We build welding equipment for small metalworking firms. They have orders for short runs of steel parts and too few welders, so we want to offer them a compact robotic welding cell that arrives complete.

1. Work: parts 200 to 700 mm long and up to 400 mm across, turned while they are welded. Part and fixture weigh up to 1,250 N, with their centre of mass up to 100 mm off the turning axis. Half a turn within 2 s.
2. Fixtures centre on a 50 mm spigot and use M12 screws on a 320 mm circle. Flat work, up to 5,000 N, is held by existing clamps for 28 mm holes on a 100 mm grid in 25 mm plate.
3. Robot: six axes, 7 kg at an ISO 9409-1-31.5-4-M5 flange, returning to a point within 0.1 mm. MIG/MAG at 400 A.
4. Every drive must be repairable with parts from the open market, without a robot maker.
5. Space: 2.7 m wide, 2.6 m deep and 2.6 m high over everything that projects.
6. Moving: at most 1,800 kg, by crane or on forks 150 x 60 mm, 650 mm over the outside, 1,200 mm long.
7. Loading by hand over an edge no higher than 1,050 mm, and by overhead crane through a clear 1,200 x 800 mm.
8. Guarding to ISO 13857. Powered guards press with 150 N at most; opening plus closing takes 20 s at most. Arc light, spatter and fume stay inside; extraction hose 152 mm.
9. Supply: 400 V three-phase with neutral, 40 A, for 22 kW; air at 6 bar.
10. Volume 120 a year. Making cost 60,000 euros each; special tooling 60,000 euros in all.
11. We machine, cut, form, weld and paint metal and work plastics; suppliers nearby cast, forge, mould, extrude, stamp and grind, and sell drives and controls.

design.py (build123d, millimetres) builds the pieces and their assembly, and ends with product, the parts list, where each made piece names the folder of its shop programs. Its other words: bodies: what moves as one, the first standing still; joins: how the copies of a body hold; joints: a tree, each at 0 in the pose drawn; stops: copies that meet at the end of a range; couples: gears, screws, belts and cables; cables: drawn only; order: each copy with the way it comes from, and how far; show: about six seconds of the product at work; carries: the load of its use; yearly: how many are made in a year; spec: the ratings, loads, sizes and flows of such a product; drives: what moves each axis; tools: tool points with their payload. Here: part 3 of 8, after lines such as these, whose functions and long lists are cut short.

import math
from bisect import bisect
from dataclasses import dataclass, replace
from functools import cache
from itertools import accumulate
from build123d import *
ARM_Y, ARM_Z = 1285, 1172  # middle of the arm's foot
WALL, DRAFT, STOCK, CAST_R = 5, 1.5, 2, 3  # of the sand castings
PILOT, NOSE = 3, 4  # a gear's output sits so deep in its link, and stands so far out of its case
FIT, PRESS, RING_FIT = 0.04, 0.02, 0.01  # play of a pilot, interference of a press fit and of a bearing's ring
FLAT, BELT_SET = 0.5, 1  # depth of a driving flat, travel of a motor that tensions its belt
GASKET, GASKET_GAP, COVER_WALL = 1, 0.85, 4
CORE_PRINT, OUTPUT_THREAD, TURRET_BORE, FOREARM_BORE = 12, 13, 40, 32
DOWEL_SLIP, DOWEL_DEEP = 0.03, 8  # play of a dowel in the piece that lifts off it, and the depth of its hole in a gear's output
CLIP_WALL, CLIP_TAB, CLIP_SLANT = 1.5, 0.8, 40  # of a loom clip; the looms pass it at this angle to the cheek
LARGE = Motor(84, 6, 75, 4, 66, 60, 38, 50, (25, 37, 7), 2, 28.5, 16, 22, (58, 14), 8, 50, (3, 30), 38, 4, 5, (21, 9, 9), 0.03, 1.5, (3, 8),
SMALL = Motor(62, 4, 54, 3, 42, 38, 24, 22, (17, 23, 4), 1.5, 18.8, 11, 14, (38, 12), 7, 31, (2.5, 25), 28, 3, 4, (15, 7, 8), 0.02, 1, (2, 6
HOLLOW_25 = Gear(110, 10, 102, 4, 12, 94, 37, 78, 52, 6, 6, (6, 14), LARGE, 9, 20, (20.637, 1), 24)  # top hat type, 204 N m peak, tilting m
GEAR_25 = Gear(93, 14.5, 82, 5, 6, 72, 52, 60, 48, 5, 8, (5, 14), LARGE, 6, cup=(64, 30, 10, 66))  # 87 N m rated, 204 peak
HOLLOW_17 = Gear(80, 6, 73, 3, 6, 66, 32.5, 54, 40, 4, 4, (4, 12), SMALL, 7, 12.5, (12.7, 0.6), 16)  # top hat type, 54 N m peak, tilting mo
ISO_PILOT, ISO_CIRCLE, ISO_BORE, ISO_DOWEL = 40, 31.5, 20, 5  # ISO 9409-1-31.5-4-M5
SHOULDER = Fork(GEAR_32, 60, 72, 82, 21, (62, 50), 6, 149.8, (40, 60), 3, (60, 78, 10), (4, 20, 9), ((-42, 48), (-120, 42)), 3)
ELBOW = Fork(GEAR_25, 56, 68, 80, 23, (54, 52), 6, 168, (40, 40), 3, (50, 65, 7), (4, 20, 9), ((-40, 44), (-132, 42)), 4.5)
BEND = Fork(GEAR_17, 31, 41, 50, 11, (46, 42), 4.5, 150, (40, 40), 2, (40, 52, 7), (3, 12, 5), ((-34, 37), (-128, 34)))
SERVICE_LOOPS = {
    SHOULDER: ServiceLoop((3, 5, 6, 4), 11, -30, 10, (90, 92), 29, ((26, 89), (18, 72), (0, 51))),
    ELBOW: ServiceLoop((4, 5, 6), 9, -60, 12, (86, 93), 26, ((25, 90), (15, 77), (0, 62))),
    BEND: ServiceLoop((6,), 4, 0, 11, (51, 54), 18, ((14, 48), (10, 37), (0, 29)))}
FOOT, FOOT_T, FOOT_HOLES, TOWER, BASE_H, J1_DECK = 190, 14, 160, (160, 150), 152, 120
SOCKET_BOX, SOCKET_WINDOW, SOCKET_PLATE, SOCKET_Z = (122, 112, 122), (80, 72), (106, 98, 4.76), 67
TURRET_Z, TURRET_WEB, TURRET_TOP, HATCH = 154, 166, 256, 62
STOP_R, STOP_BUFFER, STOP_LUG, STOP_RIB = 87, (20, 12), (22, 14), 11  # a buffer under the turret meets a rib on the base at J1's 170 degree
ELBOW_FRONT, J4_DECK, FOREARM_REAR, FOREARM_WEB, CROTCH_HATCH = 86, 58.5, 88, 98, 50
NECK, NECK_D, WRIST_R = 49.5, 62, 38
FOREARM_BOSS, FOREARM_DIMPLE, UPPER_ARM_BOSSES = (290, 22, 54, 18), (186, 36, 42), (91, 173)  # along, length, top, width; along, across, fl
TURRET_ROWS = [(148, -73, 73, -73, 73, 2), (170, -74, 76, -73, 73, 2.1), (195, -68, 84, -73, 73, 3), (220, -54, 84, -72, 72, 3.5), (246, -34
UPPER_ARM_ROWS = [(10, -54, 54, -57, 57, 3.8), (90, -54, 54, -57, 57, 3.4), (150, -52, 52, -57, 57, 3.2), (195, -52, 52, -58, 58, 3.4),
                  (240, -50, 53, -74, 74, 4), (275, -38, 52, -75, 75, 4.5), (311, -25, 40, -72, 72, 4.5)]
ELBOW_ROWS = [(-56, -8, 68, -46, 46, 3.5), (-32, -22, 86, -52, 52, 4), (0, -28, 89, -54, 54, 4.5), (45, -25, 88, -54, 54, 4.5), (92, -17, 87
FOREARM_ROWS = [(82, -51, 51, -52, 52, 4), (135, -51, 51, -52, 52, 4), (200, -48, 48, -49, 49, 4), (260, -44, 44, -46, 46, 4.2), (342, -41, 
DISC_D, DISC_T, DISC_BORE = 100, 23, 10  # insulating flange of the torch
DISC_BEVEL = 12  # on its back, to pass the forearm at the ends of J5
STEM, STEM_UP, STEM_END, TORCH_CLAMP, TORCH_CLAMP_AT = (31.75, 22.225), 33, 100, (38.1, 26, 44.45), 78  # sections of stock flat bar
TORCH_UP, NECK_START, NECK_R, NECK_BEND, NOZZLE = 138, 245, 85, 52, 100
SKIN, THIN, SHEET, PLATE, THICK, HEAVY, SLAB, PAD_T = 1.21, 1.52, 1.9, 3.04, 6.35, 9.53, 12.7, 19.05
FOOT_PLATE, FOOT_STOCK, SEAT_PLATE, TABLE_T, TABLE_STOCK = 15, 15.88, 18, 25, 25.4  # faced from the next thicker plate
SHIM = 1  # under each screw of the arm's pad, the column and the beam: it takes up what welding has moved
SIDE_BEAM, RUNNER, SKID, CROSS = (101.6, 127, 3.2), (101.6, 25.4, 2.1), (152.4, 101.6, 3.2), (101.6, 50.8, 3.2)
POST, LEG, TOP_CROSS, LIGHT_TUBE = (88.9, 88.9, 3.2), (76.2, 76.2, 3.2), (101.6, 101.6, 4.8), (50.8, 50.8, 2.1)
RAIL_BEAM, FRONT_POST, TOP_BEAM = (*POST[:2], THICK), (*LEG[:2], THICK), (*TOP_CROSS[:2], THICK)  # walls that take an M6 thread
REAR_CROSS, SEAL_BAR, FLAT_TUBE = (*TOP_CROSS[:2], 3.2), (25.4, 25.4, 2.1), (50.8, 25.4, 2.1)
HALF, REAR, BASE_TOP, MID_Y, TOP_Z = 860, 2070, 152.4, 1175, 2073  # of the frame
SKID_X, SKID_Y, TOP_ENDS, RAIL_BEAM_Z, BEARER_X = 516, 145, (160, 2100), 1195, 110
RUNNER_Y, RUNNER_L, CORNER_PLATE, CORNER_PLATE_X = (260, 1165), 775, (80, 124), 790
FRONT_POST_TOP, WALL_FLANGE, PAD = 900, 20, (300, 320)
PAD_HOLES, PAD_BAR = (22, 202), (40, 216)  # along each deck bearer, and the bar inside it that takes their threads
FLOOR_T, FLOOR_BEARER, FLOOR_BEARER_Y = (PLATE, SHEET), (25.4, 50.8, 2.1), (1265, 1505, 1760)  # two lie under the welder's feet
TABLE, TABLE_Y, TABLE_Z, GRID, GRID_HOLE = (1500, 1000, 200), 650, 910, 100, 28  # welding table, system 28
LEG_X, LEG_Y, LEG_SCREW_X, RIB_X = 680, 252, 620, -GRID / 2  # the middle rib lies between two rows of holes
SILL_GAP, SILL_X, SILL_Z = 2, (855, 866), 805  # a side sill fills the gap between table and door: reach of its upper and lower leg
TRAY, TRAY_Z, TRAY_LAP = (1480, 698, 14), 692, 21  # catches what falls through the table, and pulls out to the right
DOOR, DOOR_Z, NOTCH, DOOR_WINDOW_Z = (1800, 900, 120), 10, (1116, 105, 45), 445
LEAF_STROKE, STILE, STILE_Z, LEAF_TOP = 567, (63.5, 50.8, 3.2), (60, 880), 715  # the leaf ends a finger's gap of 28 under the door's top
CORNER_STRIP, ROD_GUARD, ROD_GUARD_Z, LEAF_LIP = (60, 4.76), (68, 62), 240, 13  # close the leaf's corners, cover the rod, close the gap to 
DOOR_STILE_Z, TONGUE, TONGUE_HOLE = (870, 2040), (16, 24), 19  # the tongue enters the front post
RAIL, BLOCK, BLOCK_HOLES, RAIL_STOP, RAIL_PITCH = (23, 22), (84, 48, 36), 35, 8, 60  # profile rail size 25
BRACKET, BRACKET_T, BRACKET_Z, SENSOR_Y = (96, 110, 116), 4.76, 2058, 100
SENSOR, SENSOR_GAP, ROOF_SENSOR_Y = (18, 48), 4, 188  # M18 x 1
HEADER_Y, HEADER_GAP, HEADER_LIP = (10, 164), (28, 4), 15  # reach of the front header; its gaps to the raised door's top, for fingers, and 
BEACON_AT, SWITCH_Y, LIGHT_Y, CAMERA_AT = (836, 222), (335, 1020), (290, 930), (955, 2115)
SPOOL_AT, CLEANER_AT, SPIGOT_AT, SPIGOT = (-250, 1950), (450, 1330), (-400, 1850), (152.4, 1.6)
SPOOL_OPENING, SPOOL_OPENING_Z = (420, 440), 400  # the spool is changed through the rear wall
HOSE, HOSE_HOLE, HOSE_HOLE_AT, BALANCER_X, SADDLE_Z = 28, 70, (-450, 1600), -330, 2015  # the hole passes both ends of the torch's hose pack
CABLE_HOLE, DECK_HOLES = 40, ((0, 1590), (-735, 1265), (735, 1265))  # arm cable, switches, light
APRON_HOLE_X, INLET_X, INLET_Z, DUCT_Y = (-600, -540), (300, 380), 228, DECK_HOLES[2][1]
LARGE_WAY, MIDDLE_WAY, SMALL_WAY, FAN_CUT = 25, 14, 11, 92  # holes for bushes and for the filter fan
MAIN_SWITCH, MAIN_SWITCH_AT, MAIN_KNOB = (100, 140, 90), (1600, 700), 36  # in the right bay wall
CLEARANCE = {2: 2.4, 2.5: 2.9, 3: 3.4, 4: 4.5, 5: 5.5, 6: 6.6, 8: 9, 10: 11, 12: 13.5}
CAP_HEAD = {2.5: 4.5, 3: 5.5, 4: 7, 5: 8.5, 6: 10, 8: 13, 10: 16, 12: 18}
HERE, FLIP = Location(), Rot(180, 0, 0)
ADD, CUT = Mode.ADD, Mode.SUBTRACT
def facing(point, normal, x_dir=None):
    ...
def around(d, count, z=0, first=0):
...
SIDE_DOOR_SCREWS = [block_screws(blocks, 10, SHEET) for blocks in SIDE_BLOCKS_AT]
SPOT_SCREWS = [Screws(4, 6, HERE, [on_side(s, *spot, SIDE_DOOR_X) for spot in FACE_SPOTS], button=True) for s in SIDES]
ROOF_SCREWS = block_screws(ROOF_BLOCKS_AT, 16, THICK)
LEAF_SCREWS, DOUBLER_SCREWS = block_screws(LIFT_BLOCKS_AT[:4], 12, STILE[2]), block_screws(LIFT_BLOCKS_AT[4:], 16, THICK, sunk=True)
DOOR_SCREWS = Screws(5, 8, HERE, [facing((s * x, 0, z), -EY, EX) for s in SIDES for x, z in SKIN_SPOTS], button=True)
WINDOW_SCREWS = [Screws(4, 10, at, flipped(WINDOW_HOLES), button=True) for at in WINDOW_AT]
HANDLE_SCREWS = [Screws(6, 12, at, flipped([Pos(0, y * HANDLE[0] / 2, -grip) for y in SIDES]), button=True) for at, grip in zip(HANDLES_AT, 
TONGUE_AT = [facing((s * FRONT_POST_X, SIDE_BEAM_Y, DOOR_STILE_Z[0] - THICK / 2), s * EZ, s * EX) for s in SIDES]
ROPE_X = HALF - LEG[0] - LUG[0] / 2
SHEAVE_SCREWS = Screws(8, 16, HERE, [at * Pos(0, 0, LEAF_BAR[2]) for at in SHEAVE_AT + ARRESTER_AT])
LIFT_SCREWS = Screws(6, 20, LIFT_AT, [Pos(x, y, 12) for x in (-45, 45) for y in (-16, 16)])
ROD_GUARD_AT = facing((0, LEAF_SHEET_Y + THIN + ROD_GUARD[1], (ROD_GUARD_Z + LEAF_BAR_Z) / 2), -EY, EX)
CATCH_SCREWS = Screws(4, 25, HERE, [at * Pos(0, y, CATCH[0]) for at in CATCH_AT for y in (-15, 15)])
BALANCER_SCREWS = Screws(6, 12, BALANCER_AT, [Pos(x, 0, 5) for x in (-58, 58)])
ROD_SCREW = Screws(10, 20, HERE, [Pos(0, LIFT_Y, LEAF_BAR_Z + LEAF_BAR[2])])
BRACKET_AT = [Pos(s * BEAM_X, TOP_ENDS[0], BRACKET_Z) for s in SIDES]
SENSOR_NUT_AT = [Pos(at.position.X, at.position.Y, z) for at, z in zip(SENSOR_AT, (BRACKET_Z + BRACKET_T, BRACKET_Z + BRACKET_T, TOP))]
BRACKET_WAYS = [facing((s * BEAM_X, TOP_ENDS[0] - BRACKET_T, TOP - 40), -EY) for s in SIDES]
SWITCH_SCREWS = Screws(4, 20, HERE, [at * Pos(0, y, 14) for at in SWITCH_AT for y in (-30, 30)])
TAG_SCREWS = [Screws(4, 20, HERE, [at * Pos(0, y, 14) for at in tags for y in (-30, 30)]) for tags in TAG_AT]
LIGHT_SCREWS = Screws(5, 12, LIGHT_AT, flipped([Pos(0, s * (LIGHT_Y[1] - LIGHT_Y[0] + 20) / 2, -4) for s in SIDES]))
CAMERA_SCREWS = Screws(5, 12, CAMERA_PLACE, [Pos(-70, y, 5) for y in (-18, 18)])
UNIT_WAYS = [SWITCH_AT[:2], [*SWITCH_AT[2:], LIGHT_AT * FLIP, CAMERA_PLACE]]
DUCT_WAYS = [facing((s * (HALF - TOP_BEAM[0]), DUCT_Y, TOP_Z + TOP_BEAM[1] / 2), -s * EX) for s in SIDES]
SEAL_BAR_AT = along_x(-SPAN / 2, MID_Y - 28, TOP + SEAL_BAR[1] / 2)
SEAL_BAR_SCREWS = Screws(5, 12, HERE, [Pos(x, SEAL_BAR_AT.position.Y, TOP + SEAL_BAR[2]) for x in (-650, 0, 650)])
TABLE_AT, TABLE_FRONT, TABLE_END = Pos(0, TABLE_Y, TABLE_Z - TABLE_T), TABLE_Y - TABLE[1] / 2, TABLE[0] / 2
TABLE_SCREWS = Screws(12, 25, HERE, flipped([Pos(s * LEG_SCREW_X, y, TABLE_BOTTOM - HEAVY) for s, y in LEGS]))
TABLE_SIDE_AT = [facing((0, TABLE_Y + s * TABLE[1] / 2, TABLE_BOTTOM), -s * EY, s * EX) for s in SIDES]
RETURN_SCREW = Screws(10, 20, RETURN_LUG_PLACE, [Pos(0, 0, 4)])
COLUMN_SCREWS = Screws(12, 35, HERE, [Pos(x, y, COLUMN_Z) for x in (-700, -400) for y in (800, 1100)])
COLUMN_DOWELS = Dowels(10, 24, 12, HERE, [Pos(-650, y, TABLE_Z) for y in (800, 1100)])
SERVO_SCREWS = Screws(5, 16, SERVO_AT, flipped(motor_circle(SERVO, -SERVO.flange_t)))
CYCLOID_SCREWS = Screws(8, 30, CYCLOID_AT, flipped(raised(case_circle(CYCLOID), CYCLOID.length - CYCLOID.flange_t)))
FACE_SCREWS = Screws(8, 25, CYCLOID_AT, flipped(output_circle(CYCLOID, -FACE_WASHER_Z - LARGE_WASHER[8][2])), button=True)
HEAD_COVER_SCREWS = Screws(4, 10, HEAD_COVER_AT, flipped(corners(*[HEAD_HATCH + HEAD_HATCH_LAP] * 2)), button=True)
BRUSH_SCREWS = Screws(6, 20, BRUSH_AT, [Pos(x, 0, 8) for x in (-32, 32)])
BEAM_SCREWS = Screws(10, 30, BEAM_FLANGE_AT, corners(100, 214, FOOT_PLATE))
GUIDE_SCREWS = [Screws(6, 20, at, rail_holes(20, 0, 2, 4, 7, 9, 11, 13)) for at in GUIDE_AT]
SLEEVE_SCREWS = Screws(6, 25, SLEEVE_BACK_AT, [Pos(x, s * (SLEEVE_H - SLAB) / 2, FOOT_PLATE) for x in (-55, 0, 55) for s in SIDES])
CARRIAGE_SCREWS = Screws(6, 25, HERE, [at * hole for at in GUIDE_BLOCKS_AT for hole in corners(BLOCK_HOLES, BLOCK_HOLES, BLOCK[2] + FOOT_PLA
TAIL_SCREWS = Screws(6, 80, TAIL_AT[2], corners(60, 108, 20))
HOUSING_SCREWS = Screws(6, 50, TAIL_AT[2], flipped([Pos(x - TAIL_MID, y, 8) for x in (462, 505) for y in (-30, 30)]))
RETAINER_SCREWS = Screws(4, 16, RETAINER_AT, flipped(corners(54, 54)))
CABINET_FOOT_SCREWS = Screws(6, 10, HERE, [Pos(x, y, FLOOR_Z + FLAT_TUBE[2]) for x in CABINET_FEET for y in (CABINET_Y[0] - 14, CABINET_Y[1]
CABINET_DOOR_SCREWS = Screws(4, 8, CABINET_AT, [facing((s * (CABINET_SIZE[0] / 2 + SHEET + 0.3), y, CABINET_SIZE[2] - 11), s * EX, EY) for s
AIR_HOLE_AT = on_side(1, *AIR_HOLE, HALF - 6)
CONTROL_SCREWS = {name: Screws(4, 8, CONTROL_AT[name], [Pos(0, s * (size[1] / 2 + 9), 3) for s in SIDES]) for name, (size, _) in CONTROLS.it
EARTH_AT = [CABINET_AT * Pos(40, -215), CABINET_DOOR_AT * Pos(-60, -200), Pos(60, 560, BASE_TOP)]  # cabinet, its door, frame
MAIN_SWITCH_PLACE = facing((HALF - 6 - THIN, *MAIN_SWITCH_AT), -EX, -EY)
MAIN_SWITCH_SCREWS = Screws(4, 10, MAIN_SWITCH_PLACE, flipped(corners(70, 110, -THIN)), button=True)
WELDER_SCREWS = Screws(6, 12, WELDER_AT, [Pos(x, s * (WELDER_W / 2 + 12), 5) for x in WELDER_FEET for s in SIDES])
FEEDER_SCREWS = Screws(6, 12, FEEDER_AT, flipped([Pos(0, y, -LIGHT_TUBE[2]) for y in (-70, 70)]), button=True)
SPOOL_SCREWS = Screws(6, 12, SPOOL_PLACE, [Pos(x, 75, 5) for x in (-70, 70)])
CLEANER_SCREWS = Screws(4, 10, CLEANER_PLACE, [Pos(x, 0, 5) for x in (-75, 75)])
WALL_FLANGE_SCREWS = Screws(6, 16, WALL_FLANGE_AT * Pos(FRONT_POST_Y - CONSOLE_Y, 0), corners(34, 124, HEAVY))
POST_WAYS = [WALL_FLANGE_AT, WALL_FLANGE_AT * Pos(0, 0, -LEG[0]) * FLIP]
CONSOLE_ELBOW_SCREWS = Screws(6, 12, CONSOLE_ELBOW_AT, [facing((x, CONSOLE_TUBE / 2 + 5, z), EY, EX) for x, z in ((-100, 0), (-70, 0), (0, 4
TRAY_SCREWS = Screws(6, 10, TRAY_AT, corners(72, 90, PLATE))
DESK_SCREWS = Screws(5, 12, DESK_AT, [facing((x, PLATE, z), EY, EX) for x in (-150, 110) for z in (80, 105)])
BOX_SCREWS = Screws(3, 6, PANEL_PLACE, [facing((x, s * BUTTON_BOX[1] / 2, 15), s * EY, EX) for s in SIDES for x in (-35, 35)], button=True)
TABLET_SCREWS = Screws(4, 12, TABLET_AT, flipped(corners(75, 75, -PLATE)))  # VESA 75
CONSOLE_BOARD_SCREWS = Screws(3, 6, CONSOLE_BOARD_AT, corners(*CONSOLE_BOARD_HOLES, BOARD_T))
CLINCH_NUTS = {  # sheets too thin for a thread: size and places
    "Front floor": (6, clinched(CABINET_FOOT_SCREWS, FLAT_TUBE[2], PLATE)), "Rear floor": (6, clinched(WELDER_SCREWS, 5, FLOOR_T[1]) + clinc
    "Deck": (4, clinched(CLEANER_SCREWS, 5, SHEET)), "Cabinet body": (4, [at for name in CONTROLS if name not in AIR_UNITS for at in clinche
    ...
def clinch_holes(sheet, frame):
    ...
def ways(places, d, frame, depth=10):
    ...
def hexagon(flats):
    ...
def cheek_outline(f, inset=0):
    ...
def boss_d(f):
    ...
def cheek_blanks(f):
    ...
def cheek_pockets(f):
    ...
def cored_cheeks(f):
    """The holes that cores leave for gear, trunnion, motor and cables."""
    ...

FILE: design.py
def machine_cheeks(j, link):
    f, m = FORKS[j], MOTORS[j]
    for side in (HERE, FLIP):
        at = FORK_ON_LINK[f] * side
        prism(cheek_outline(f, -3), f.seam, f.seam + 2 * STOCK, at, CUT)
        disc(f.gear.flange + 1, f.pad, f.seam, at, CUT)
        seat(f.gear.body, f.pad, f.gap, at)
    at = FORK_ON_LINK[f] * Pos(-f.centres, 0)
    disc(m.flange + 1, f.motor_pad, f.seam, at, CUT)
    seat(m.body + BELT_SET, f.motor_pad, f.gap - 2, at)
    tap(MOTOR_SCREWS[j], link, deeper=f.boss)
    for screws in (CASE_SCREWS[j], TRUNNION_SCREWS[f], *COVER_SCREWS[f]):
        tap(screws, link)


def hub_room(f, d):
    """The room in the barrel of an inner link, with the cored hole for its support bearing."""
    drum = ring(0, d, f.bearing[2] + 1 - f.half, f.web - STOCK + 0.5 * (f is BEND))
    add(drum.fillet(CAST_R, drum.edges().filter_by(GeomType.CIRCLE)))
    cone(f.bearing[1] - 2 * STOCK - 1, f.bearing[2] + 3 - f.half, -f.half - 2 * CORE_PRINT)


def barrel(f, r):
    with BuildPart() as drum:
        drafted(Face(Wire.make_circle(r)), f.half + STOCK)
        fillet([e for e in drum.edges().filter_by(GeomType.CIRCLE) if abs(e.arc_center.Z) > 1], 4)
    return drum.part


def spot_d(g):
    return g.out_circle + CAP_HEAD[g.out_screw] + 1


def machine_hub(j):
    f, g = FORKS[j], GEARS[j]
    for side in (HERE, FLIP):
        disc(140, f.half, f.half + 2 * STOCK, side, CUT)
    if f.half > f.face + PILOT:
        disc(g.body + 2, f.face + PILOT, f.half, mode=CUT)
    seat(g.output + FIT, f.face + PILOT, f.face)
    seat(f.bearing[1] - RING_FIT, -f.half, f.bearing[2] + 2 - f.half)
    disc(spot_d(g), f.web - STOCK - 1, f.web, mode=CUT)
    clear(OUTPUT_SCREWS[j], INNER_AT[f])
    press_holes(OUTPUT_DOWELS[j], INNER_AT[f], f.face - f.web, PRESS)


@cache
def cover_skin(f):
    """The rim is z = 0, with its stock below."""
    with BuildPart() as cover:
        prism(cheek_outline(f), -STOCK, f.crown, taper=3)
        fillet(cover.edges().group_by(Axis.Z)[-1], 0.7 * f.crown)
        if f is BEND:
            prism(two_circles(27, 25, f.centres), f.crown, f.crown + 1.5, taper=40)
    return cover.part


@cache
def cover_room(f):
    with BuildPart() as room:
        prism(cheek_outline(f, COVER_WALL), -STOCK, f.crown - COVER_WALL + 0.5, taper=3)
        fillet(room.edges().group_by(Axis.Z)[-1], 0.7 * f.crown - COVER_WALL)
        for at in cover_spots(f):
            cone(boss_d(f) + 2, f.crown, -STOCK - 1, at, CUT, draft=2)
    return room.part


def make_cover(f):
    with BuildPart() as cover:
        add(cover_skin(f))
        add(cover_room(f), mode=CUT)
        prism(cheek_outline(f, -5), 0, -2 * STOCK, mode=CUT)
        clear(COVER_SCREWS[f][0], counterbore=f.crown)
    return cover.part


def make_gasket(f):
    with BuildPart() as gasket:
        prism(cheek_outline(f, 0.2), 0, GASKET)
        prism(cheek_outline(f, f.rim), 0, GASKET, mode=CUT)
        for at in cover_spots(f):
            disc(boss_d(f), 0, GASKET, at)
        holes(cover_spots(f, GASKET), CLEARANCE[f.screws[0]], GASKET)
    return gasket.part


def make_trunnion(f):
    """Carries the support bearing and lets the cables into the inner link."""
    g, (journal, _, width), t = f.gear, f.bearing, TRUNNION_T[f]
    pilot, shoulder, inner, bore = g.body - 2 * FIT, f.half - 1 - f.pad, f.gap - f.pad, journal - 8
    with BuildPart() as trunnion:
        turn([(bore + 3, t), (g.flange, t), (g.flange, 0), (pilot, 0), (pilot, inner + 0.5), (pilot - 1, inner), (journal + 3.5, inner), (journal + 3.5, shoulder), (journal + PRESS, shoulder),
              (journal + PRESS, shoulder - width + 0.5), (journal - 1, shoulder - width), (bore + 1, shoulder - width), (bore, shoulder - width + 0.5), (bore, t - 1.5)])
        clear(TRUNNION_SCREWS[f])
    return trunnion.part


def make_loom_clip(f):
    """A rubber-lined P-clip holds the outer end of the service loop."""
    d, half, eye = SERVICE_LOOPS[f].bundle, clip_width(f) / 2, clip_eye(f)
    with BuildPart() as clip:
        disc(2 * half, 0, CLIP_TAB)
        block((-half, half), (0, eye.position.Y), (0, CLIP_TAB))
        disc(d + 2 * CLIP_WALL, -half, half, eye * ALONG_X)
        disc(d, -half, half, eye * ALONG_X, CUT)
        through([HERE], CLEARANCE[f.gear.screw], CLIP_TAB)
    return clip.part


def make_hatch_plug(d):
    """Closes the way in for the driver."""
    with BuildPart() as plug:
        turn([(0, 2), (d + 4, 2), (d + 6, 0), (d + 2, 0), (d + 2, -3), (d - 1, -4), (d - 5, -4), (d - 5, 0), (0, 0)])
    return plug.part


# ---------------------------------------------------------------- links
@cache
def base_skin():
    reach, width, height = SOCKET_BOX
    with BuildPart() as base:
        prism(rectangle(FOOT, FOOT, 14), -STOCK, FOOT_T + 2, taper=3)
        turn([(0, 0), (TOWER[0], 0), (TOWER[1], BASE_H + STOCK), (0, BASE_H + STOCK)])
        prism(Pos(-(reach + 4) / 2, 0) * rectangle(reach + 4, width + 4, 6), -STOCK, height, taper=1)
        prism(Pos(10 - STOP_R, 0) * rectangle(44, STOP_RIB, 3), height - 2, BASE_H - 2, taper=DRAFT)
        cone(HOLLOW_25.flange - 2 * STOCK, BASE_H + 5, J1_DECK + STOCK, mode=CUT, draft=2)
    return base.part


@cache
def base_room():
    reach, width, _ = SOCKET_BOX
    with BuildPart() as room:
        turn([(0, -STOCK), (TOWER[0] - 12, -STOCK), (TOWER[1] - 11, J1_DECK - 16), (TOWER[1] - 19, J1_DECK - 12), (LARGE.flange - 4, J1_DECK - 12), (LARGE.flange - 5, J1_DECK + STOCK), (0, J1_DECK + STOCK)])
        prism(Pos(-(reach - 7) / 2, 0) * rectangle(reach - 7, width - 20, 6), -STOCK, J1_DECK - 14, taper=DRAFT)
    return room.part


def make_arm_base():
    with BuildPart() as base:
        add(base_skin())
        add(base_room(), mode=CUT)
        disc(400, -2 * STOCK, 0, mode=CUT)
        disc(200, BASE_H, BASE_H + 2 * STOCK, mode=CUT)
        seat(HOLLOW_25.flange + FIT, BASE_H, J1_DECK)
        disc(LARGE.flange + 2, J1_DECK, J1_DECK - 12, mode=CUT)
        tap(CASE_SCREWS[1], BASE_AT, deeper=1)
        clear(FOOT_SCREWS, counterbore=3)
        slip_holes(BASE_DOWELS, BASE_AT, FOOT_T + 3)
        socket = BASE_AT.inverse() * SOCKET_AT
        prism(rectangle(200, 200), 0, 10, socket, CUT)
        prism(rectangle(*SOCKET_WINDOW, 7), 0, -14, socket, CUT)
        tap(SOCKET_SCREWS, BASE_AT)
    return base.part


UPRIGHT = Plane(origin=(0, 0, 0), x_dir=(0, 1, 0), z_dir=(0, 0, 1))


def motor_place(f):
    return FORK_ON_LINK[f] * Pos(-f.centres, 0)


@cache
def turret_skin():
    with BuildPart() as turret:
        add(body(TURRET_ROWS, at=UPRIGHT))
        drafted(Pos(0, TURRET_Z - 4 + 150) * rectangle(300, 300), 100, mode=Mode.INTERSECT)
        disc(LARGE.body + 18, -SHOULDER.gap - 1, SHOULDER.gap + 1, motor_place(SHOULDER))
        disc(HATCH + 10, TURRET_TOP - 24, TURRET_TOP, ALONG_Y)
        drafted(Pos(STOP_R - 8, TURRET_Z + STOP_LUG[1] / 2 - 1.5) * rectangle(36, STOP_LUG[1] + 3, 3), STOP_LUG[0] / 2)
        add(cheek_blanks(SHOULDER))
        add(cheek_pockets(SHOULDER), mode=CUT)
    return turret.part


@cache
def turret_room():
    with BuildPart() as room:
        add(hollow(TURRET_ROWS, WALL + 1, (-62, 100), (TURRET_WEB + STOCK, TURRET_ROWS[-1][0] - WALL - 1), (-SHOULDER.gap + 1, SHOULDER.gap - 1), UPRIGHT))
        disc(LARGE.body + 7, 0.5 - SHOULDER.gap, SHOULDER.gap - 0.5, motor_place(SHOULDER))
        disc(HATCH, TURRET_WEB + 10, TURRET_TOP + 5, ALONG_Y)
        cored_cheeks(SHOULDER)
    return room.part


def make_turret():
    with BuildPart() as turret:
        add(turret_skin())
        add(turret_room(), mode=CUT)
        machine_cheeks(2, TURRET_AT)
        disc(200, TURRET_Z - 10, TURRET_Z, ALONG_Y, CUT)
        seat(HOLLOW_25.output + FIT, TURRET_Z, TURRET_Z + PILOT, ALONG_Y)
        disc(TURRET_BORE, TURRET_Z, TURRET_WEB + STOCK, ALONG_Y, CUT)
        disc(spot_d(HOLLOW_25), TURRET_WEB, TURRET_WEB + STOCK + 1, ALONG_Y, CUT)
        clear(OUTPUT_SCREWS[1], TURRET_AT)
        press_holes(OUTPUT_DOWELS[1], TURRET_AT, TURRET_WEB - TURRET_Z, PRESS)
        tap(BUFFER_SCREW, TURRET_AT)
    return turret.part


@cache
def upper_arm_skin():
    with BuildPart() as arm:
        add(body(UPPER_ARM_ROWS))
        add(barrel(SHOULDER, SHOULDER.radii[0]))
        for x in UPPER_ARM_BOSSES:
            cone(14, 54, 59.5, Pos(x, 0), draft=20)
        add(cheek_blanks(ELBOW))
        add(cheek_pockets(ELBOW), mode=CUT)
    return arm.part


@cache
def upper_arm_room():
    with BuildPart() as room:
        add(hollow(UPPER_ARM_ROWS, WALL, (SHOULDER.radii[0] - 2, UPPER_ARM_ROWS[-1][0] - WALL), z=(-ELBOW.gap, ELBOW.gap)))
        hub_room(SHOULDER, 2 * (SHOULDER.radii[0] - WALL - 2))
        block((30, 66), (-34, 34), (-40, SHOULDER.web - STOCK - 1), round_=12, along=Axis.X)
        disc(LARGE.body + 3, -ELBOW.gap + 1, ELBOW.gap - 1, motor_place(ELBOW))
        cored_cheeks(ELBOW)
    return room.part


def make_upper_arm():
    with BuildPart() as arm:
        add(upper_arm_skin())
        add(upper_arm_room(), mode=CUT)
        machine_hub(2)
        machine_cheeks(3, UPPER_AT)
    return arm.part


def end_print(d, x0, x1, at=ALONG_X):
    """A core print that lies in the parting."""
    tip = math.copysign(2, x1 - x0)
    turn([(0, x0), (d, x0), (d, x1 - tip), (0, x1)], at)


@cache
def elbow_skin():
    with BuildPart() as elbow:
        add(body(ELBOW_ROWS))
        drafted(Pos((ELBOW_FRONT + 3.5 - 54) / 2, 0) * rectangle(ELBOW_FRONT + 3.5 + 54, 300), 80, mode=Mode.INTERSECT)
        add(barrel(ELBOW, 50))
    return elbow.part


@cache
def elbow_room():
    with BuildPart() as room:
        add(hollow(ELBOW_ROWS, WALL, (-46, J4_DECK - 9), z=(ELBOW.bearing[2] + 0.5 - ELBOW.half, ELBOW.half - 16.5)))
        cone(GEAR_25.body + 18, ELBOW.half, ELBOW.web - STOCK - 0.5, mode=CUT)  # boss round the J3 gear
        hub_room(ELBOW, 86)
        disc(SMALL.flange - 2 * STOCK, J4_DECK - 12, J4_DECK + 4, J4_AXIS)
        end_print(HOLLOW_17.flange - 2 * STOCK - 1, J4_DECK + STOCK, ELBOW_FRONT + 2 * CORE_PRINT, J4_AXIS)
    return room.part


def make_elbow():
    with BuildPart() as elbow:
        add(elbow_skin())
        add(elbow_room(), mode=CUT)
        machine_hub(3)
        disc(200, ELBOW_FRONT, ELBOW_FRONT + 10, J4_AXIS, CUT)
        seat(HOLLOW_17.flange + FIT, ELBOW_FRONT, J4_DECK, J4_AXIS)
        disc(SMALL.flange + 1, J4_DECK - 9, J4_DECK, J4_AXIS, CUT)
        tap(CASE_SCREWS[4], ELBOW_AT, deeper=1)
    return elbow.part


@cache
def forearm_skin():
    with BuildPart() as arm:
        add(body(FOREARM_ROWS))
        drafted(Pos(FOREARM_REAR - 3.5 + 200, 0) * rectangle(400, 300), 80, mode=Mode.INTERSECT)
        drafted(Pos(FOREARM_BOSS[0], FOREARM_BOSS[2] - 8) * rectangle(FOREARM_BOSS[1], 16, 3), FOREARM_BOSS[3] / 2, draft=4)
        cone(12, 52, FOREARM_DIMPLE[2], Pos(*FOREARM_DIMPLE[:2]), CUT, draft=10)
        add(cheek_blanks(BEND))
        add(cheek_pockets(BEND), mode=CUT)
    return arm.part


def forearm_boss_room(wall):
    """The boss is cored out from inside, to the wall of the arm."""
    x, long, top, wide = FOREARM_BOSS
    with BuildPart() as room:
        block((x - long / 2 + wall, x + long / 2 - wall), (0, top - wall), (wall - wide / 2, wide / 2 - wall))
        fillet(room.edges(), CAST_R)
    return room.part


@cache
def forearm_room():
    crotch, wall = FOREARM_ROWS[-1][0], WALL - 0.5
    with BuildPart() as room:
        add(hollow(FOREARM_ROWS, wall, (FOREARM_WEB + STOCK, crotch - WALL)))
        add(forearm_boss_room(wall))
        for side in (HERE, FLIP):
            prism(cheek_outline(BEND, -1), BEND.gap, 100, FORK_ON_LINK[BEND] * side, CUT)
        disc(20, FOREARM_DIMPLE[2] - WALL, 60, Pos(*FOREARM_DIMPLE[:2]), CUT)
        disc(CROTCH_HATCH, crotch - 10, crotch + 5, ALONG_X)
        end_print(FOREARM_BORE - 2 * STOCK, FOREARM_WEB + 5, FOREARM_REAR - 2 * CORE_PRINT)
        cored_cheeks(BEND)
    return room.part


def make_forearm():
    with BuildPart() as arm:
        add(forearm_skin())
        add(forearm_room(), mode=CUT)
        machine_cheeks(5, FOREARM_AT)
        disc(200, FOREARM_REAR - 10, FOREARM_REAR, ALONG_X, CUT)
        seat(HOLLOW_17.output + FIT, FOREARM_REAR, FOREARM_REAR + PILOT, ALONG_X)
        disc(FOREARM_BORE, FOREARM_REAR, FOREARM_WEB + STOCK, ALONG_X, CUT)
        disc(spot_d(HOLLOW_17), FOREARM_WEB, FOREARM_WEB + STOCK + 1, ALONG_X, CUT)
        clear(OUTPUT_SCREWS[4], FOREARM_AT)
        press_holes(OUTPUT_DOWELS[4], FOREARM_AT, FOREARM_WEB - FOREARM_REAR, PRESS)
    return arm.part


@cache
def wrist_skin():
    with BuildPart() as wrist:
        add(barrel(BEND, WRIST_R))
        turn([(0, 0), (NECK_D - 6, 0), (NECK_D - 2, NECK - 16), (NECK_D - 0.6, NECK - 8), (NECK_D - 0.6, NECK + STOCK), (0, NECK + 2 * STOCK)], ALONG_X)
    return wrist.part


@cache
def wrist_room():
    with BuildPart() as room:
        hub_room(BEND, 2 * (WRIST_R - WALL - 1))
        end_print(SMALL.body - 2 * STOCK, 10, NECK + 2 * CORE_PRINT)
    return room.part


def make_wrist():
    with BuildPart() as wrist:
        add(wrist_skin())
        add(wrist_room(), mode=CUT)
        machine_hub(5)
        disc(100, NECK, NECK + 10, ALONG_X, CUT)
        seat(SMALL.body, NECK, 20, ALONG_X)
        tap(CASE_SCREWS[6], WRIST_AT)
    return wrist.part


def make_socket_plate():
    with BuildPart() as plate:
        prism(rectangle(*SOCKET_PLATE[:2], 5), 0, SOCKET_PLATE[2])
        clear(SOCKET_SCREWS)
        tap(RECEPTACLE_SCREWS)
        prism(rectangle(*RECEPTACLE, 2), 0, -SOCKET_PLATE[2], RECEPTACLE_AT, CUT)
        holes([Pos(0, BASE_BOARD_UP) * at for at in corners(*BASE_BOARD_HOLES, SOCKET_PLATE[2])], STANDOFF_HOLE, SOCKET_PLATE[2])
    return plate.part


def make_receptacle():
    """Bulkhead housing with its keyed insert for power, brakes and encoders, and the lever that locks the hood."""
    with BuildPart() as socket:
        prism(rectangle(*RECEPTACLE_FLANGE[:2], 5), 0, RECEPTACLE_FLANGE[2])
        prism(rectangle(73, RECEPTACLE_FLANGE[1], 6), 0, 28)
        prism(rectangle(RECEPTACLE[0] - 2, RECEPTACLE[1] - 2, 2), -14, 0)
        prism(rectangle(*RECEPTACLE, 2), 14, 28, mode=CUT)
        block((-2, 2), (RECEPTACLE[1] / 2 - 3, RECEPTACLE[1] / 2), (14, 28))
        block((-20, 20), (-RECEPTACLE_FLANGE[1] / 2 - 4, -RECEPTACLE_FLANGE[1] / 2), (12, 50), round_=1.5, along=Axis.X)
        holes(corners(*RECEPTACLE_HOLES, RECEPTACLE_FLANGE[2]), CLEARANCE[4], RECEPTACLE_FLANGE[2])
    return socket.part

def make_arm_plug():
    """Hood with its insert and an M32 gland."""
    with BuildPart() as plug:
        prism(rectangle(RECEPTACLE[0] - 0.4, RECEPTACLE[1] - 0.4, 2), 14, 28)
        block((-2.2, 2.2), (RECEPTACLE[1] / 2 - 3.2, RECEPTACLE[1] / 2), (14, 28), CUT)
        prism(rectangle(73, RECEPTACLE_FLANGE[1], 6), 28, PLUG_L - 18)
        prism(hexagon(36), PLUG_L - 18, PLUG_L)
    return plug.part


def make_stop_buffer():
    return ring(BUFFER_SCREW.size + 0.5, STOP_BUFFER[0], 0, STOP_BUFFER[1])


def make_board(size, fixing):
    with BuildPart() as board:
        prism(rectangle(*size), 0, BOARD_T)
        holes(corners(*fixing, BOARD_T), 3.2, BOARD_T)
    return board.part


def make_brake_board():
    return make_board(BASE_BOARD, BASE_BOARD_HOLES)


# ---------------------------------------------------------------- torch
def make_torch_disc():
    """Insulates the torch from the arm: the screws and dowels of either side meet only the laminate."""
    with BuildPart() as adapter:
        turn([(ISO_PILOT + FIT + 1, -DISC_PILOT), (DISC_D - 2 * DISC_BEVEL, -DISC_PILOT), (DISC_D, DISC_BEVEL - DISC_PILOT), (DISC_D, DISC_T - 2), (DISC_D - 4, DISC_T),
              (DISC_BORE, DISC_T), (DISC_BORE, 0), (ISO_PILOT + FIT, 0), (ISO_PILOT + FIT, 0.5 - DISC_PILOT)])
        for screws in (DISC_SCREWS, STEM_SCREWS):
            clear(screws)
            washer_seats(screws, FLANGE_AT, DISC_T)
        holes(flipped(around(ISO_CIRCLE, 1, 0, 90)), ISO_DOWEL + DOWEL_SLIP, 6)
        press_holes(STEM_DOWELS, FLANGE_AT)
    return adapter.part


def make_torch_stem():
    with BuildPart() as stem:
        prism(rectangle(*STEM), 0, STEM_END - DISC_T)
        tap(STEM_SCREWS, STEM_AT)
        clear(TORCH_SCREWS, STEM_AT)
        slip_holes(STEM_DOWELS, STEM_AT)
        holes(TORCH_DOWELS.seen_from(STEM_AT), TORCH_DOWELS.size + DOWEL_SLIP, TORCH_CLAMP[1] + STEM[1])
    return stem.part


def make_torch_block():
    width, high, long = TORCH_CLAMP
    with BuildPart() as clamp:
        prism(rectangle(width, long), 0, high)
        clear(TORCH_SCREWS, TORCH_CLAMP_PLACE)
        press_holes(TORCH_DOWELS, TORCH_CLAMP_PLACE)
    return clamp.part


def make_torch_holder():
    """Collision sensor and saddle; the torch's axis is z."""
    low = STEM_UP + STEM[1] / 2 + TORCH_CLAMP[1] - TORCH_UP
    with BuildPart() as holder:
        prism(outline([(-40, -24), (-40, low + 16), (-55, low), (-120, low), (-160, low + 22), (-160, -24)], 3), -23, 23, Rot(0, 90, 0))
        disc(56, 24, 165, mode=CUT)
        tap(TORCH_SCREWS, TORCH_AT)
        slip_holes(TORCH_DOWELS, TORCH_AT)
    return holder.part


def make_torch_body():
    with BuildPart() as torch:
        turn([(0, 24), (48, 24), (56, 34), (56, 150), (46, 165), (0, 165)])
    return torch.part


def make_torch_sleeve():
    """The end of the hose package. It bends aside when J5 lays it on the forearm, but is drawn stiff"""
    with BuildPart() as sleeve:
        ribs = [(d, z + dz) for z in range(-240, -20, 55) for d, dz in ((40, 0), (43, 2), (43, 8), (40, 10))]
        turn([(0, -264), (34, -264), (40, -256), *ribs, (40, -20), (46, 0), (46, 24), (0, 24)])
    return sleeve.part


def make_torch_nut():
    with BuildPart() as nut:
        turn([(0, 165), (42, 165), (42, 180), (36, 182), (36, 186), (40, 188), (40, 200), (0, 200)])
    return nut.part


def neck_end():
    return Pos(0, -NECK_R, NECK_START) * Rot(NECK_BEND, 0, 0) * Pos(0, NECK_R, 0)


def make_torch_collar():
    with BuildPart() as collar:
        turn([(0, 200), (28, 200), (28, 222), (22, 228), (0, 228)])
    return collar.part


def make_torch_neck():
    with BuildPart() as neck:
        disc(20, 228, NECK_START)
        revolve(Pos(0, 0, NECK_START) * Face(Wire.make_circle(10)), Axis((0, -NECK_R, NECK_START), (1, 0, 0)), NECK_BEND)
        disc(20, 0, 20, neck_end())
    return neck.part


def make_gas_nozzle():
    with BuildPart() as nozzle:
        turn([(0, 20), (24, 20), (27, 22), (27, 30), (24, 32), (24, NOZZLE - 15), (19, NOZZLE + 8), (15, NOZZLE + 8), (17, NOZZLE - 15), (7, NOZZLE - 15), (6, NOZZLE + 10), (1.2, NOZZLE + 12), (1.2, NOZZLE + 22), (0, NOZZLE + 22)], neck_end())
    return nozzle.part


# ---------------------------------------------------------------- tube and folded sheet
def corner_r(size):
    return min(2 * size[2], size[2] + 5)


def box_section(size):
    width, height, wall = size
    return Face(rectangle(width, height, corner_r(size)).outer_wire(), [rectangle(width - 2 * wall, height - 2 * wall, corner_r(size) - wall).outer_wire()])


def make_tube(size, length):
    with BuildPart() as tube:
        prism(box_section(size), 0, length)
    return tube.part


def make_plate(width, depth, t, radius=0):
    with BuildPart() as plate:
        prism(rectangle(width, depth, radius), 0, t)
    return plate.part


def flange(at, a, b, t, length, angle=90, trim=(0, 0)):
    """Folds a flange up from the edge a to b of a sheet that lies to the right of it; the inner radius is t. Gives the flange's own frame."""
    edge = Vector(*b) - Vector(*a)
    root, width = at * facing(a, EZ, edge), edge.length
    hinge = Pos(0, 0, 2 * t if angle > 0 else -t)
    section = root * Plane.XZ.location * outline([(0, 0), (width, 0), (width, t), (0, t)])
    revolve(section, Axis((root * hinge).position, Plane(root).x_dir * math.copysign(1, angle)), abs(angle))
    leg = root * hinge * Rot(angle, 0, 0) * hinge.inverse()
    prism(outline([(0, 0), (width, 0), (width - trim[1], length), (trim[0], length)]), 0, t, leg)
    return leg


def pan(width, depth, t, heights):
    """A sheet on z = 0 with flanges of these outer heights at -x, +y, +x and -y; 0 for none."""
    x0, y1, x1, y0 = (s * (size / 2 - 2 * t * bool(h)) for s, size, h in zip((-1, 1, 1, -1), (width, depth) * 2, heights))
    points = [(x0, y0), (x0, y1), (x1, y1), (x1, y0)]
    prism(outline(points), 0, t)
    return [flange(HERE, a, b, t, h - 2 * t) if h else None for a, b, h in zip(points, points[1:] + points, heights)]


def through(places, d, t):
    holes(raised(places, t), d, t)


def mirrored(part):
    with BuildPart() as twin:
        add(mirror(part, Plane.YZ, mode=Mode.PRIVATE))
    return twin.part


# ---------------------------------------------------------------- welded frame
SIDE_BEAM_AT = [along_y(s * BEAM_X, SIDE_BEAM_Y, BASE_TOP - SIDE_BEAM[1] / 2) for s in SIDES]
POST_AT = [Location((s * POST_X, y, BASE_TOP), (0, 0, 90 + s * 90)) for s in SIDES for y in (MID_Y, REAR_POST_Y)]
FRONT_POST_AT = [Pos(s * FRONT_POST_X, FRONT_POST_Y, RUNNER[1]) for s in SIDES]
TOP_BEAM_AT = [along_y(s * BEAM_X, TOP_ENDS[0], TOP_Z + TOP_BEAM[1] / 2) for s in SIDES]
TOP_CROSS_AT = [along_x(-SPAN / 2, y, TOP_Z + TOP_BEAM[1] / 2) for y in (MID_Y, REAR_POST_Y)]
RAIL_BEAM_AT = [facing((s * POST_X, BAY_Y, RAIL_BEAM_Z), EY, s * EX) for s in SIDES]
PAD_AT = Pos(0, MID_Y - POST[1] / 2 + PAD[1] / 2, DECK_Z + SHIM)
BEARER_AT = [along_y(s * BEARER_X, BAY_Y, DECK_Z - POST[1] / 2) for s in SIDES]
PAD_BAR_AT = [Pos(s * BEARER_X, BAY_Y + sum(PAD_HOLES) / 2, DECK_Z - POST[2] - SLAB) for s in SIDES]
PAD_SCREWS = Screws(10, 35, HERE, [Pos(s * BEARER_X, BAY_Y + y, ARM_Z) for s in SIDES for y in PAD_HOLES])
FLOOR_Y = ((LEG_Y + LEG[1] / 2 + 4, CROSS_Y[1] - LEG[1] / 2 - 4), (CROSS_Y[1] + LEG[1] / 2 + 4, REAR - WALL_FLANGE - 10))
FLOOR_AT = [Pos(0, sum(y) / 2, BASE_TOP) for y in FLOOR_Y]
DECK_AT = Pos(0, 0, DECK_Z)
WALL_Z = {"side": (RAIL_BEAM_Z + POST[1] / 2, TOP_Z), "bay": (BASE_TOP, RAIL_BEAM_Z - POST[1] / 2), "upper": (DECK_Z, TOP_Z), "lower": (BASE_TOP, DECK_Z - POST[1]), "apron": (TABLE_Z - 10, DECK_Z - POST[1])}
BAY_WALL_AT = facing((HALF - 6, BAY_Y + BAY / 2, sum(WALL_Z["bay"]) / 2), -EX, -EY)
UPPER_WALL_AT = facing((0, REAR - 8, sum(WALL_Z["upper"]) / 2), -EY, EX)


def make_side_beam():
    return make_tube(SIDE_BEAM, REAR - SIDE_BEAM_Y)


def make_runner():
    return make_tube(RUNNER, RUNNER_L)


def make_corner_plate():
    return make_plate(*CORNER_PLATE, PLATE, 8)


def make_skid():
    return make_tube(SKID, REAR - SKID_Y)


def make_skid_cap():
    return make_plate(SKID[0] - 3, SKID[1] - 3, PLATE, 5)


def make_cross_member():
    return make_tube(CROSS, SPAN)


def make_floor_bearer():
    return make_tube(FLOOR_BEARER, SPAN)


def make_table_leg():
    return make_tube(LEG, TABLE_BOTTOM - HEAVY - BASE_TOP)


def make_deck_beam():
    return make_tube(POST, POST_SPAN)


def make_deck_bearer():
    with BuildPart() as bearer:
        prism(box_section(POST), 0, BAY)
        clear(PAD_SCREWS, BEARER_AT[0])
    return bearer.part


def make_pad_bar():
    """Inside a deck bearer, it takes the threads for the arm's pad."""
    with BuildPart() as bar:
        prism(rectangle(*PAD_BAR), 0, SLAB)
        tap(PAD_SCREWS, PAD_BAR_AT[0])
    return bar.part


def make_rear_roof():
    return make_plate(SPAN + 20, REAR_POST_Y - MID_Y, SKIN)


def make_fume_spigot():
    return make_round_tube(*SPIGOT, 60)


def make_post():
    return make_tube(POST, TOP_Z - BASE_TOP)


def make_front_post(side):
    with BuildPart() as post:
        prism(box_section(FRONT_POST), 0, FRONT_POST_TOP - RUNNER[1])
        tap(LIFT_RAIL_SCREWS[side], FRONT_POST_AT[side])
        ways([facing(TONGUE_AT[side].position, EY)], TONGUE_HOLE, FRONT_POST_AT[side])
        if side:
            tap(WALL_FLANGE_SCREWS, FRONT_POST_AT[side])
            ways(POST_WAYS, LARGE_WAY, FRONT_POST_AT[side])  # console cables
    return post.part


def make_top_beam(side):
    at = TOP_BEAM_AT[side]
    with BuildPart() as beam:
        prism(box_section(TOP_BEAM), 0, TOP_ENDS[1] - TOP_ENDS[0])
        for screws in (UPPER_RAIL_SCREWS[side], ROOF_RAIL_SCREWS[side], SWITCH_SCREWS, LIGHT_SCREWS, CAMERA_SCREWS, CATCH_SCREWS):
            tap(screws, at)
        ways(UNIT_WAYS[side], SMALL_WAY, at)  # the beam is the cable duct
        ways([DUCT_WAYS[side]], LARGE_WAY, at)
        if side:
            ways([Pos(*BEACON_AT, TOP)], 12, at)
            ways(SENSOR_NUT_AT[2:], SENSOR[0], at)
    return beam.part


def make_top_cross_beam():
    with BuildPart() as beam:
        prism(box_section(TOP_CROSS), 0, SPAN)
        tap(SEAL_BAR_SCREWS, TOP_CROSS_AT[0])
        tap(BALANCER_SCREWS, TOP_CROSS_AT[0])
    return beam.part


def make_rear_cross_beam():
    return make_tube(REAR_CROSS, SPAN)


def make_rail_beam():
    with BuildPart() as beam:
        prism(box_section(RAIL_BEAM), 0, BAY)
        tap(LOWER_RAIL_SCREWS[0], RAIL_BEAM_AT[0])
    return beam.part


def make_arm_pad():
    """Finished on its own, then levelled on four shims and screwed to the deck bearers."""
    with BuildPart() as pad:
        prism(rectangle(*PAD, 10), 0, SEAT_PLATE)
        tap(FOOT_SCREWS, PAD_AT)
        clear(PAD_SCREWS, PAD_AT)
        press_holes(BASE_DOWELS, PAD_AT, SEAT_PLATE)
    return pad.part


def make_floor(k):
    with BuildPart() as floor:
        prism(rectangle(SPAN - 24, FLOOR_Y[k][1] - FLOOR_Y[k][0]), 0, FLOOR_T[k])
        clinch_holes(("Front floor", "Rear floor")[k], FLOOR_AT[k])
        if k == 0:
            through([FLOOR_AT[k].inverse() * EARTH_AT[2]], 6, PLATE)
    return floor.part


def make_deck():
    x, notch, y0, y1, y2 = POST_SPAN / 2, PAD[0] / 2 + 8, MID_Y - 30, PAD_AT.position.Y + PAD[1] / 2 + 8, REAR - WALL_FLANGE - 18
    with BuildPart() as deck:
        prism(outline([(-x, y0), (-notch, y0), (-notch, y1), (notch, y1), (notch, y0), (x, y0), (x, y2), (-x, y2)]), 0, SHEET)
        through([Pos(*at) for at in DECK_HOLES], CABLE_HOLE, SHEET)
        through([Pos(*HOSE_HOLE_AT)], HOSE_HOLE, SHEET)
        clinch_holes("Deck", DECK_AT)
    return deck.part


def make_wall(kind):
    with BuildPart() as wall:
        pan(BAY if kind in ("side", "bay") else POST_SPAN, WALL_Z[kind][1] - WALL_Z[kind][0], THIN, [WALL_FLANGE, 0] * 2)
        if kind == "upper":
            through([Pos(SPIGOT_AT[0], SPIGOT_AT[1] - sum(WALL_Z[kind]) / 2)], SPIGOT[0] - 4, THIN)
        if kind == "lower":
            through([Pos(x, INLET_Z - sum(WALL_Z[kind]) / 2) for x in INLET_X], CABLE_HOLE + 0.5, THIN)  # mains and gas come in here
            prism(rectangle(*SPOOL_OPENING, 30), 0, THIN, Pos(SPOOL_AT[0], SPOOL_OPENING_Z - sum(WALL_Z[kind]) / 2), CUT)
        if kind == "apron":
            through([Pos(-x, 0) for x in APRON_HOLE_X], CABLE_HOLE, THIN)  # positioner cables
        if kind == "bay":
            ways([MAIN_SWITCH_PLACE], MAIN_KNOB + 1, BAY_WALL_AT)
            clear(MAIN_SWITCH_SCREWS, BAY_WALL_AT)
            ways([AIR_HOLE_AT], CABLE_HOLE, BAY_WALL_AT)
            clinch_holes("Bay wall", BAY_WALL_AT)
    return wall.part


SIDE_SILL_Y, SILL_WEB_X = (SIDE_BEAM_Y, MID_Y - POST[1] / 2), TABLE_END + SILL_GAP
SIDE_SILL_AT = [facing((s * SILL_WEB_X, sum(SIDE_SILL_Y) / 2, (SILL_Z + TABLE_Z) / 2), s * EX, s * EY) for s in SIDES]
SILL_AT, LEG_INSIDE = Pos(0, 0, TRAY_Z - THIN), LEG_X - LEG[0] / 2


def make_side_sill():
    """Its upper leg lies level with the table; the door's return slides over the lower one."""
    with BuildPart() as sill:
        pan(SIDE_SILL_Y[1] - SIDE_SILL_Y[0], TABLE_Z - SILL_Z, THIN, (0, SILL_X[0] - SILL_WEB_X, 0, SILL_X[1] - SILL_WEB_X))
    return sill.part

def make_front_sill():
    """Closes the gap between raised leaf, posts and table from below, and carries the tray."""
    t, x, notch = THIN, HALF - LEG[0], ROD_GUARD[0] / 2 + 3
    y0, y1, y2, y3 = LEAF_SHEET_Y + 3 + 3 * t, ROD_GUARD_AT.position.Y + 3, SIDE_BEAM_Y - 2 * t, TABLE_Y - TRAY[1] / 2 + TRAY_LAP - 2 * t
    right = [(notch, y1), (notch, y0), (x, y0), (x, y2), (LEG_INSIDE, y2), (LEG_INSIDE, y3)]
    with BuildPart() as sill:
        prism(outline(right + [(-u, v) for u, v in right[::-1]]), 0, t)
        for a, b in (((x, y0), (notch, y0)), ((-notch, y0), (-x, y0)), ((-LEG_INSIDE, y3), (LEG_INSIDE, y3))):
            flange(HERE, a, b, t, 10, -90)
        for a, b in (((-x, y2), (-SILL_WEB_X, y2)), ((SILL_WEB_X, y2), (x, y2))):
            flange(HERE, a, b, t, SILL_Z - TRAY_Z - t)
        through([Pos(s * ROPE_X, ROPE_Y[1]) for s in SIDES], 16, t)
        through([Pos(s * LEG_SCREW_X, LEG_Y) for s in SIDES], CAP_HEAD[12] + 4, t)
    return sill.part


def make_rear_sill():
    """Between the rear legs, it carries the tray."""
    y0, y1 = TABLE_Y + TRAY[1] / 2 - TRAY_LAP + 2 * THIN, TABLE_FRONT + TABLE[1] - 2 * THIN
    with BuildPart() as sill:
        block((-LEG_INSIDE, LEG_INSIDE), (y0, y1), (0, THIN))
        for s, y in zip(SIDES, (y0, y1)):
            flange(HERE, (-s * LEG_INSIDE, y), (s * LEG_INSIDE, y), THIN, 10, -90)
        through([Pos(s * LEG_SCREW_X, CROSS_Y[1]) for s in SIDES], CAP_HEAD[12] + 4, THIN)
    return sill.part


def make_spatter_tray():
    with BuildPart() as tray:
        pan(*TRAY[:2], SKIN, [TRAY[2]] * 4)
    return tray.part


HEADER_AT = Pos(0, sum(HEADER_Y) / 2, DOOR_Z + DOOR[1] + 2 * LEAF_STROKE + HEADER_GAP[0])


def make_front_header():
    """Closes the slot between the raised door and the roof; the ends of its high rear leg are welded to the top beams."""
    with BuildPart() as header:
        pan(SPAN, HEADER_Y[1] - HEADER_Y[0], SHEET, (0, TOP + BLOCK[2] + THICK - HEADER_GAP[1] - HEADER_AT.position.Z, 0, HEADER_LIP))
    return header.part


def make_seal_bar():
    with BuildPart() as bar:
        prism(box_section(SEAL_BAR), 0, SPAN)
        clear(SEAL_BAR_SCREWS, SEAL_BAR_AT, counterbore=SEAL_BAR[1])
    return bar.part


def make_sensor_bracket():
    width, reach, height = BRACKET
    with BuildPart() as bracket:
        prism(outline([(-width / 2, -reach), (-width / 2, -2 * BRACKET_T), (width / 2, -2 * BRACKET_T), (width / 2, -reach)]), 0, BRACKET_T)
        flange(HERE, (-width / 2, -2 * BRACKET_T), (width / 2, -2 * BRACKET_T), BRACKET_T, height - 2 * BRACKET_T)
        ways(SENSOR_NUT_AT[:1], SENSOR[0], BRACKET_AT[0])
        ways(BRACKET_WAYS[:1], SMALL_WAY, BRACKET_AT[0])
    return bracket.part


def make_gusset(reach, height, t):
    with BuildPart() as gusset:
        prism(outline([(8, 0), (reach, 0), (reach, 6), (10, height), (0, height), (0, 8)]), -t / 2, t / 2)
    return gusset.part


def make_bracket_gusset():
    return make_gusset(BRACKET[1] - 10, BRACKET[2] - 11, BRACKET_T)


def make_grommet(hole):
    with BuildPart() as grommet:
        turn([(hole - 6, -3), (hole + 3, -3), (hole + 4, 0), (hole, 0), (hole, SHEET), (hole + 1.4, SHEET), (hole - 1, SHEET + 3), (hole - 6, SHEET + 3)])
    return grommet.part


def make_gland():
    """M40 x 1.5; the wall's outer face is z = 0. Its seal, cut for the cables, is drawn as one bore"""
    with BuildPart() as gland:
        turn([(0, 9), (CABLE_HOLE, 9), (CABLE_HOLE, -9), (0, -9)])
        for z0, z1 in ((-5, 0), (-19, -7)):
            prism(hexagon(CABLE_HOLE + 6), z0, z1)
        turn([(0, -19), (CABLE_HOLE + 5, -19), (CABLE_HOLE - 2, -25), (0, -25)])
        disc(CABLE_HOLE - 7, -25, 9, mode=CUT)
    return gland.part


def make_sensor():
    """Its face is z = 0."""
    with BuildPart() as sensor:
        turn([(0, 0), (SENSOR[0] - 1.5, 0), (SENSOR[0], 1), (SENSOR[0], SENSOR[1] - 6), (SENSOR[0] - 4, SENSOR[1] - 6), (SENSOR[0] - 4, SENSOR[1]), (0, SENSOR[1])])
    return sensor.part


EYE_PIN, EYE_RING, RING_FOLD = Pos(0, 0, 16) * ALONG_X, (36, 70, 12), 98


def make_lifting_eye():
    with BuildPart() as eye:
        prism(outline([(-18, 0), (18, 0), (10, 28), (-10, 28)], 2), -10, 10, Plane.YZ.location)
        disc(EYE_RING[2] + 0.2, -10, 10, EYE_PIN, CUT)
    return eye.part


def make_lifting_ring():
    """Folds down once the cell stands, to let the roof pass."""
    (width, high, d), z = EYE_RING, EYE_PIN.position.Z
    loop = outline([(-width / 2, 0), (width / 2, 0), (width / 2, high), (-width / 2, high)])
    for k, radius in ((-1, width / 2 - 1), (0, 7)):
        loop = loop.fillet_2d(radius, loop.vertices().group_by(Axis.Y)[k])
    path = (Pos(0, 0, z) * Plane.XZ.location * loop).outer_wire()
    with BuildPart() as bow_ring:
        sweep(Plane(path @ 0, z_dir=path % 0) * Face(Wire.make_circle(d / 2)), path)
    return bow_ring.part


# ---------------------------------------------------------------- table
def grid(length):
    return [GRID * (k + 0.5) - length / 2 for k in range(length // GRID)]


def table_holes():
    """Row by row, back and forth."""
    screwed = {(at.position.X, at.position.Y - TABLE_Y) for at in COLUMN_SCREWS.places}
    return [Pos(x, y) for k, y in enumerate(grid(TABLE[1])) for x in grid(TABLE[0])[::(-1) ** k] if (x, y) not in screwed]


def make_table_top():
    with BuildPart() as top:
        prism(rectangle(*TABLE[:2], 4), 0, TABLE_T)
        through(table_holes(), GRID_HOLE, TABLE_T)
        tap(COLUMN_SCREWS, TABLE_AT)
        press_holes(COLUMN_DOWELS, TABLE_AT, TABLE_T)
    return top.part


def make_table_rib():
    return make_table_side(TABLE[1], 2 * THICK)


def make_table_side(length=TABLE[0], short=0):
    high = TABLE[2] - TABLE_T
    with BuildPart() as side:
        prism(Pos(0, high / 2) * rectangle(length - short, high), 0, THICK)
        through([Pos(x, y + TABLE[2] / 2) for x in grid(length) for y in grid(TABLE[2])], GRID_HOLE, THICK)
        if not short:
            tap(RETURN_SCREW, TABLE_SIDE_AT[1])
    return side.part


TABLE_PAD = (TABLE[0] / 2 - THICK - LEG_SCREW_X + 30, LEG_Y - TABLE_Y + TABLE[1] / 2 - THICK + 50)
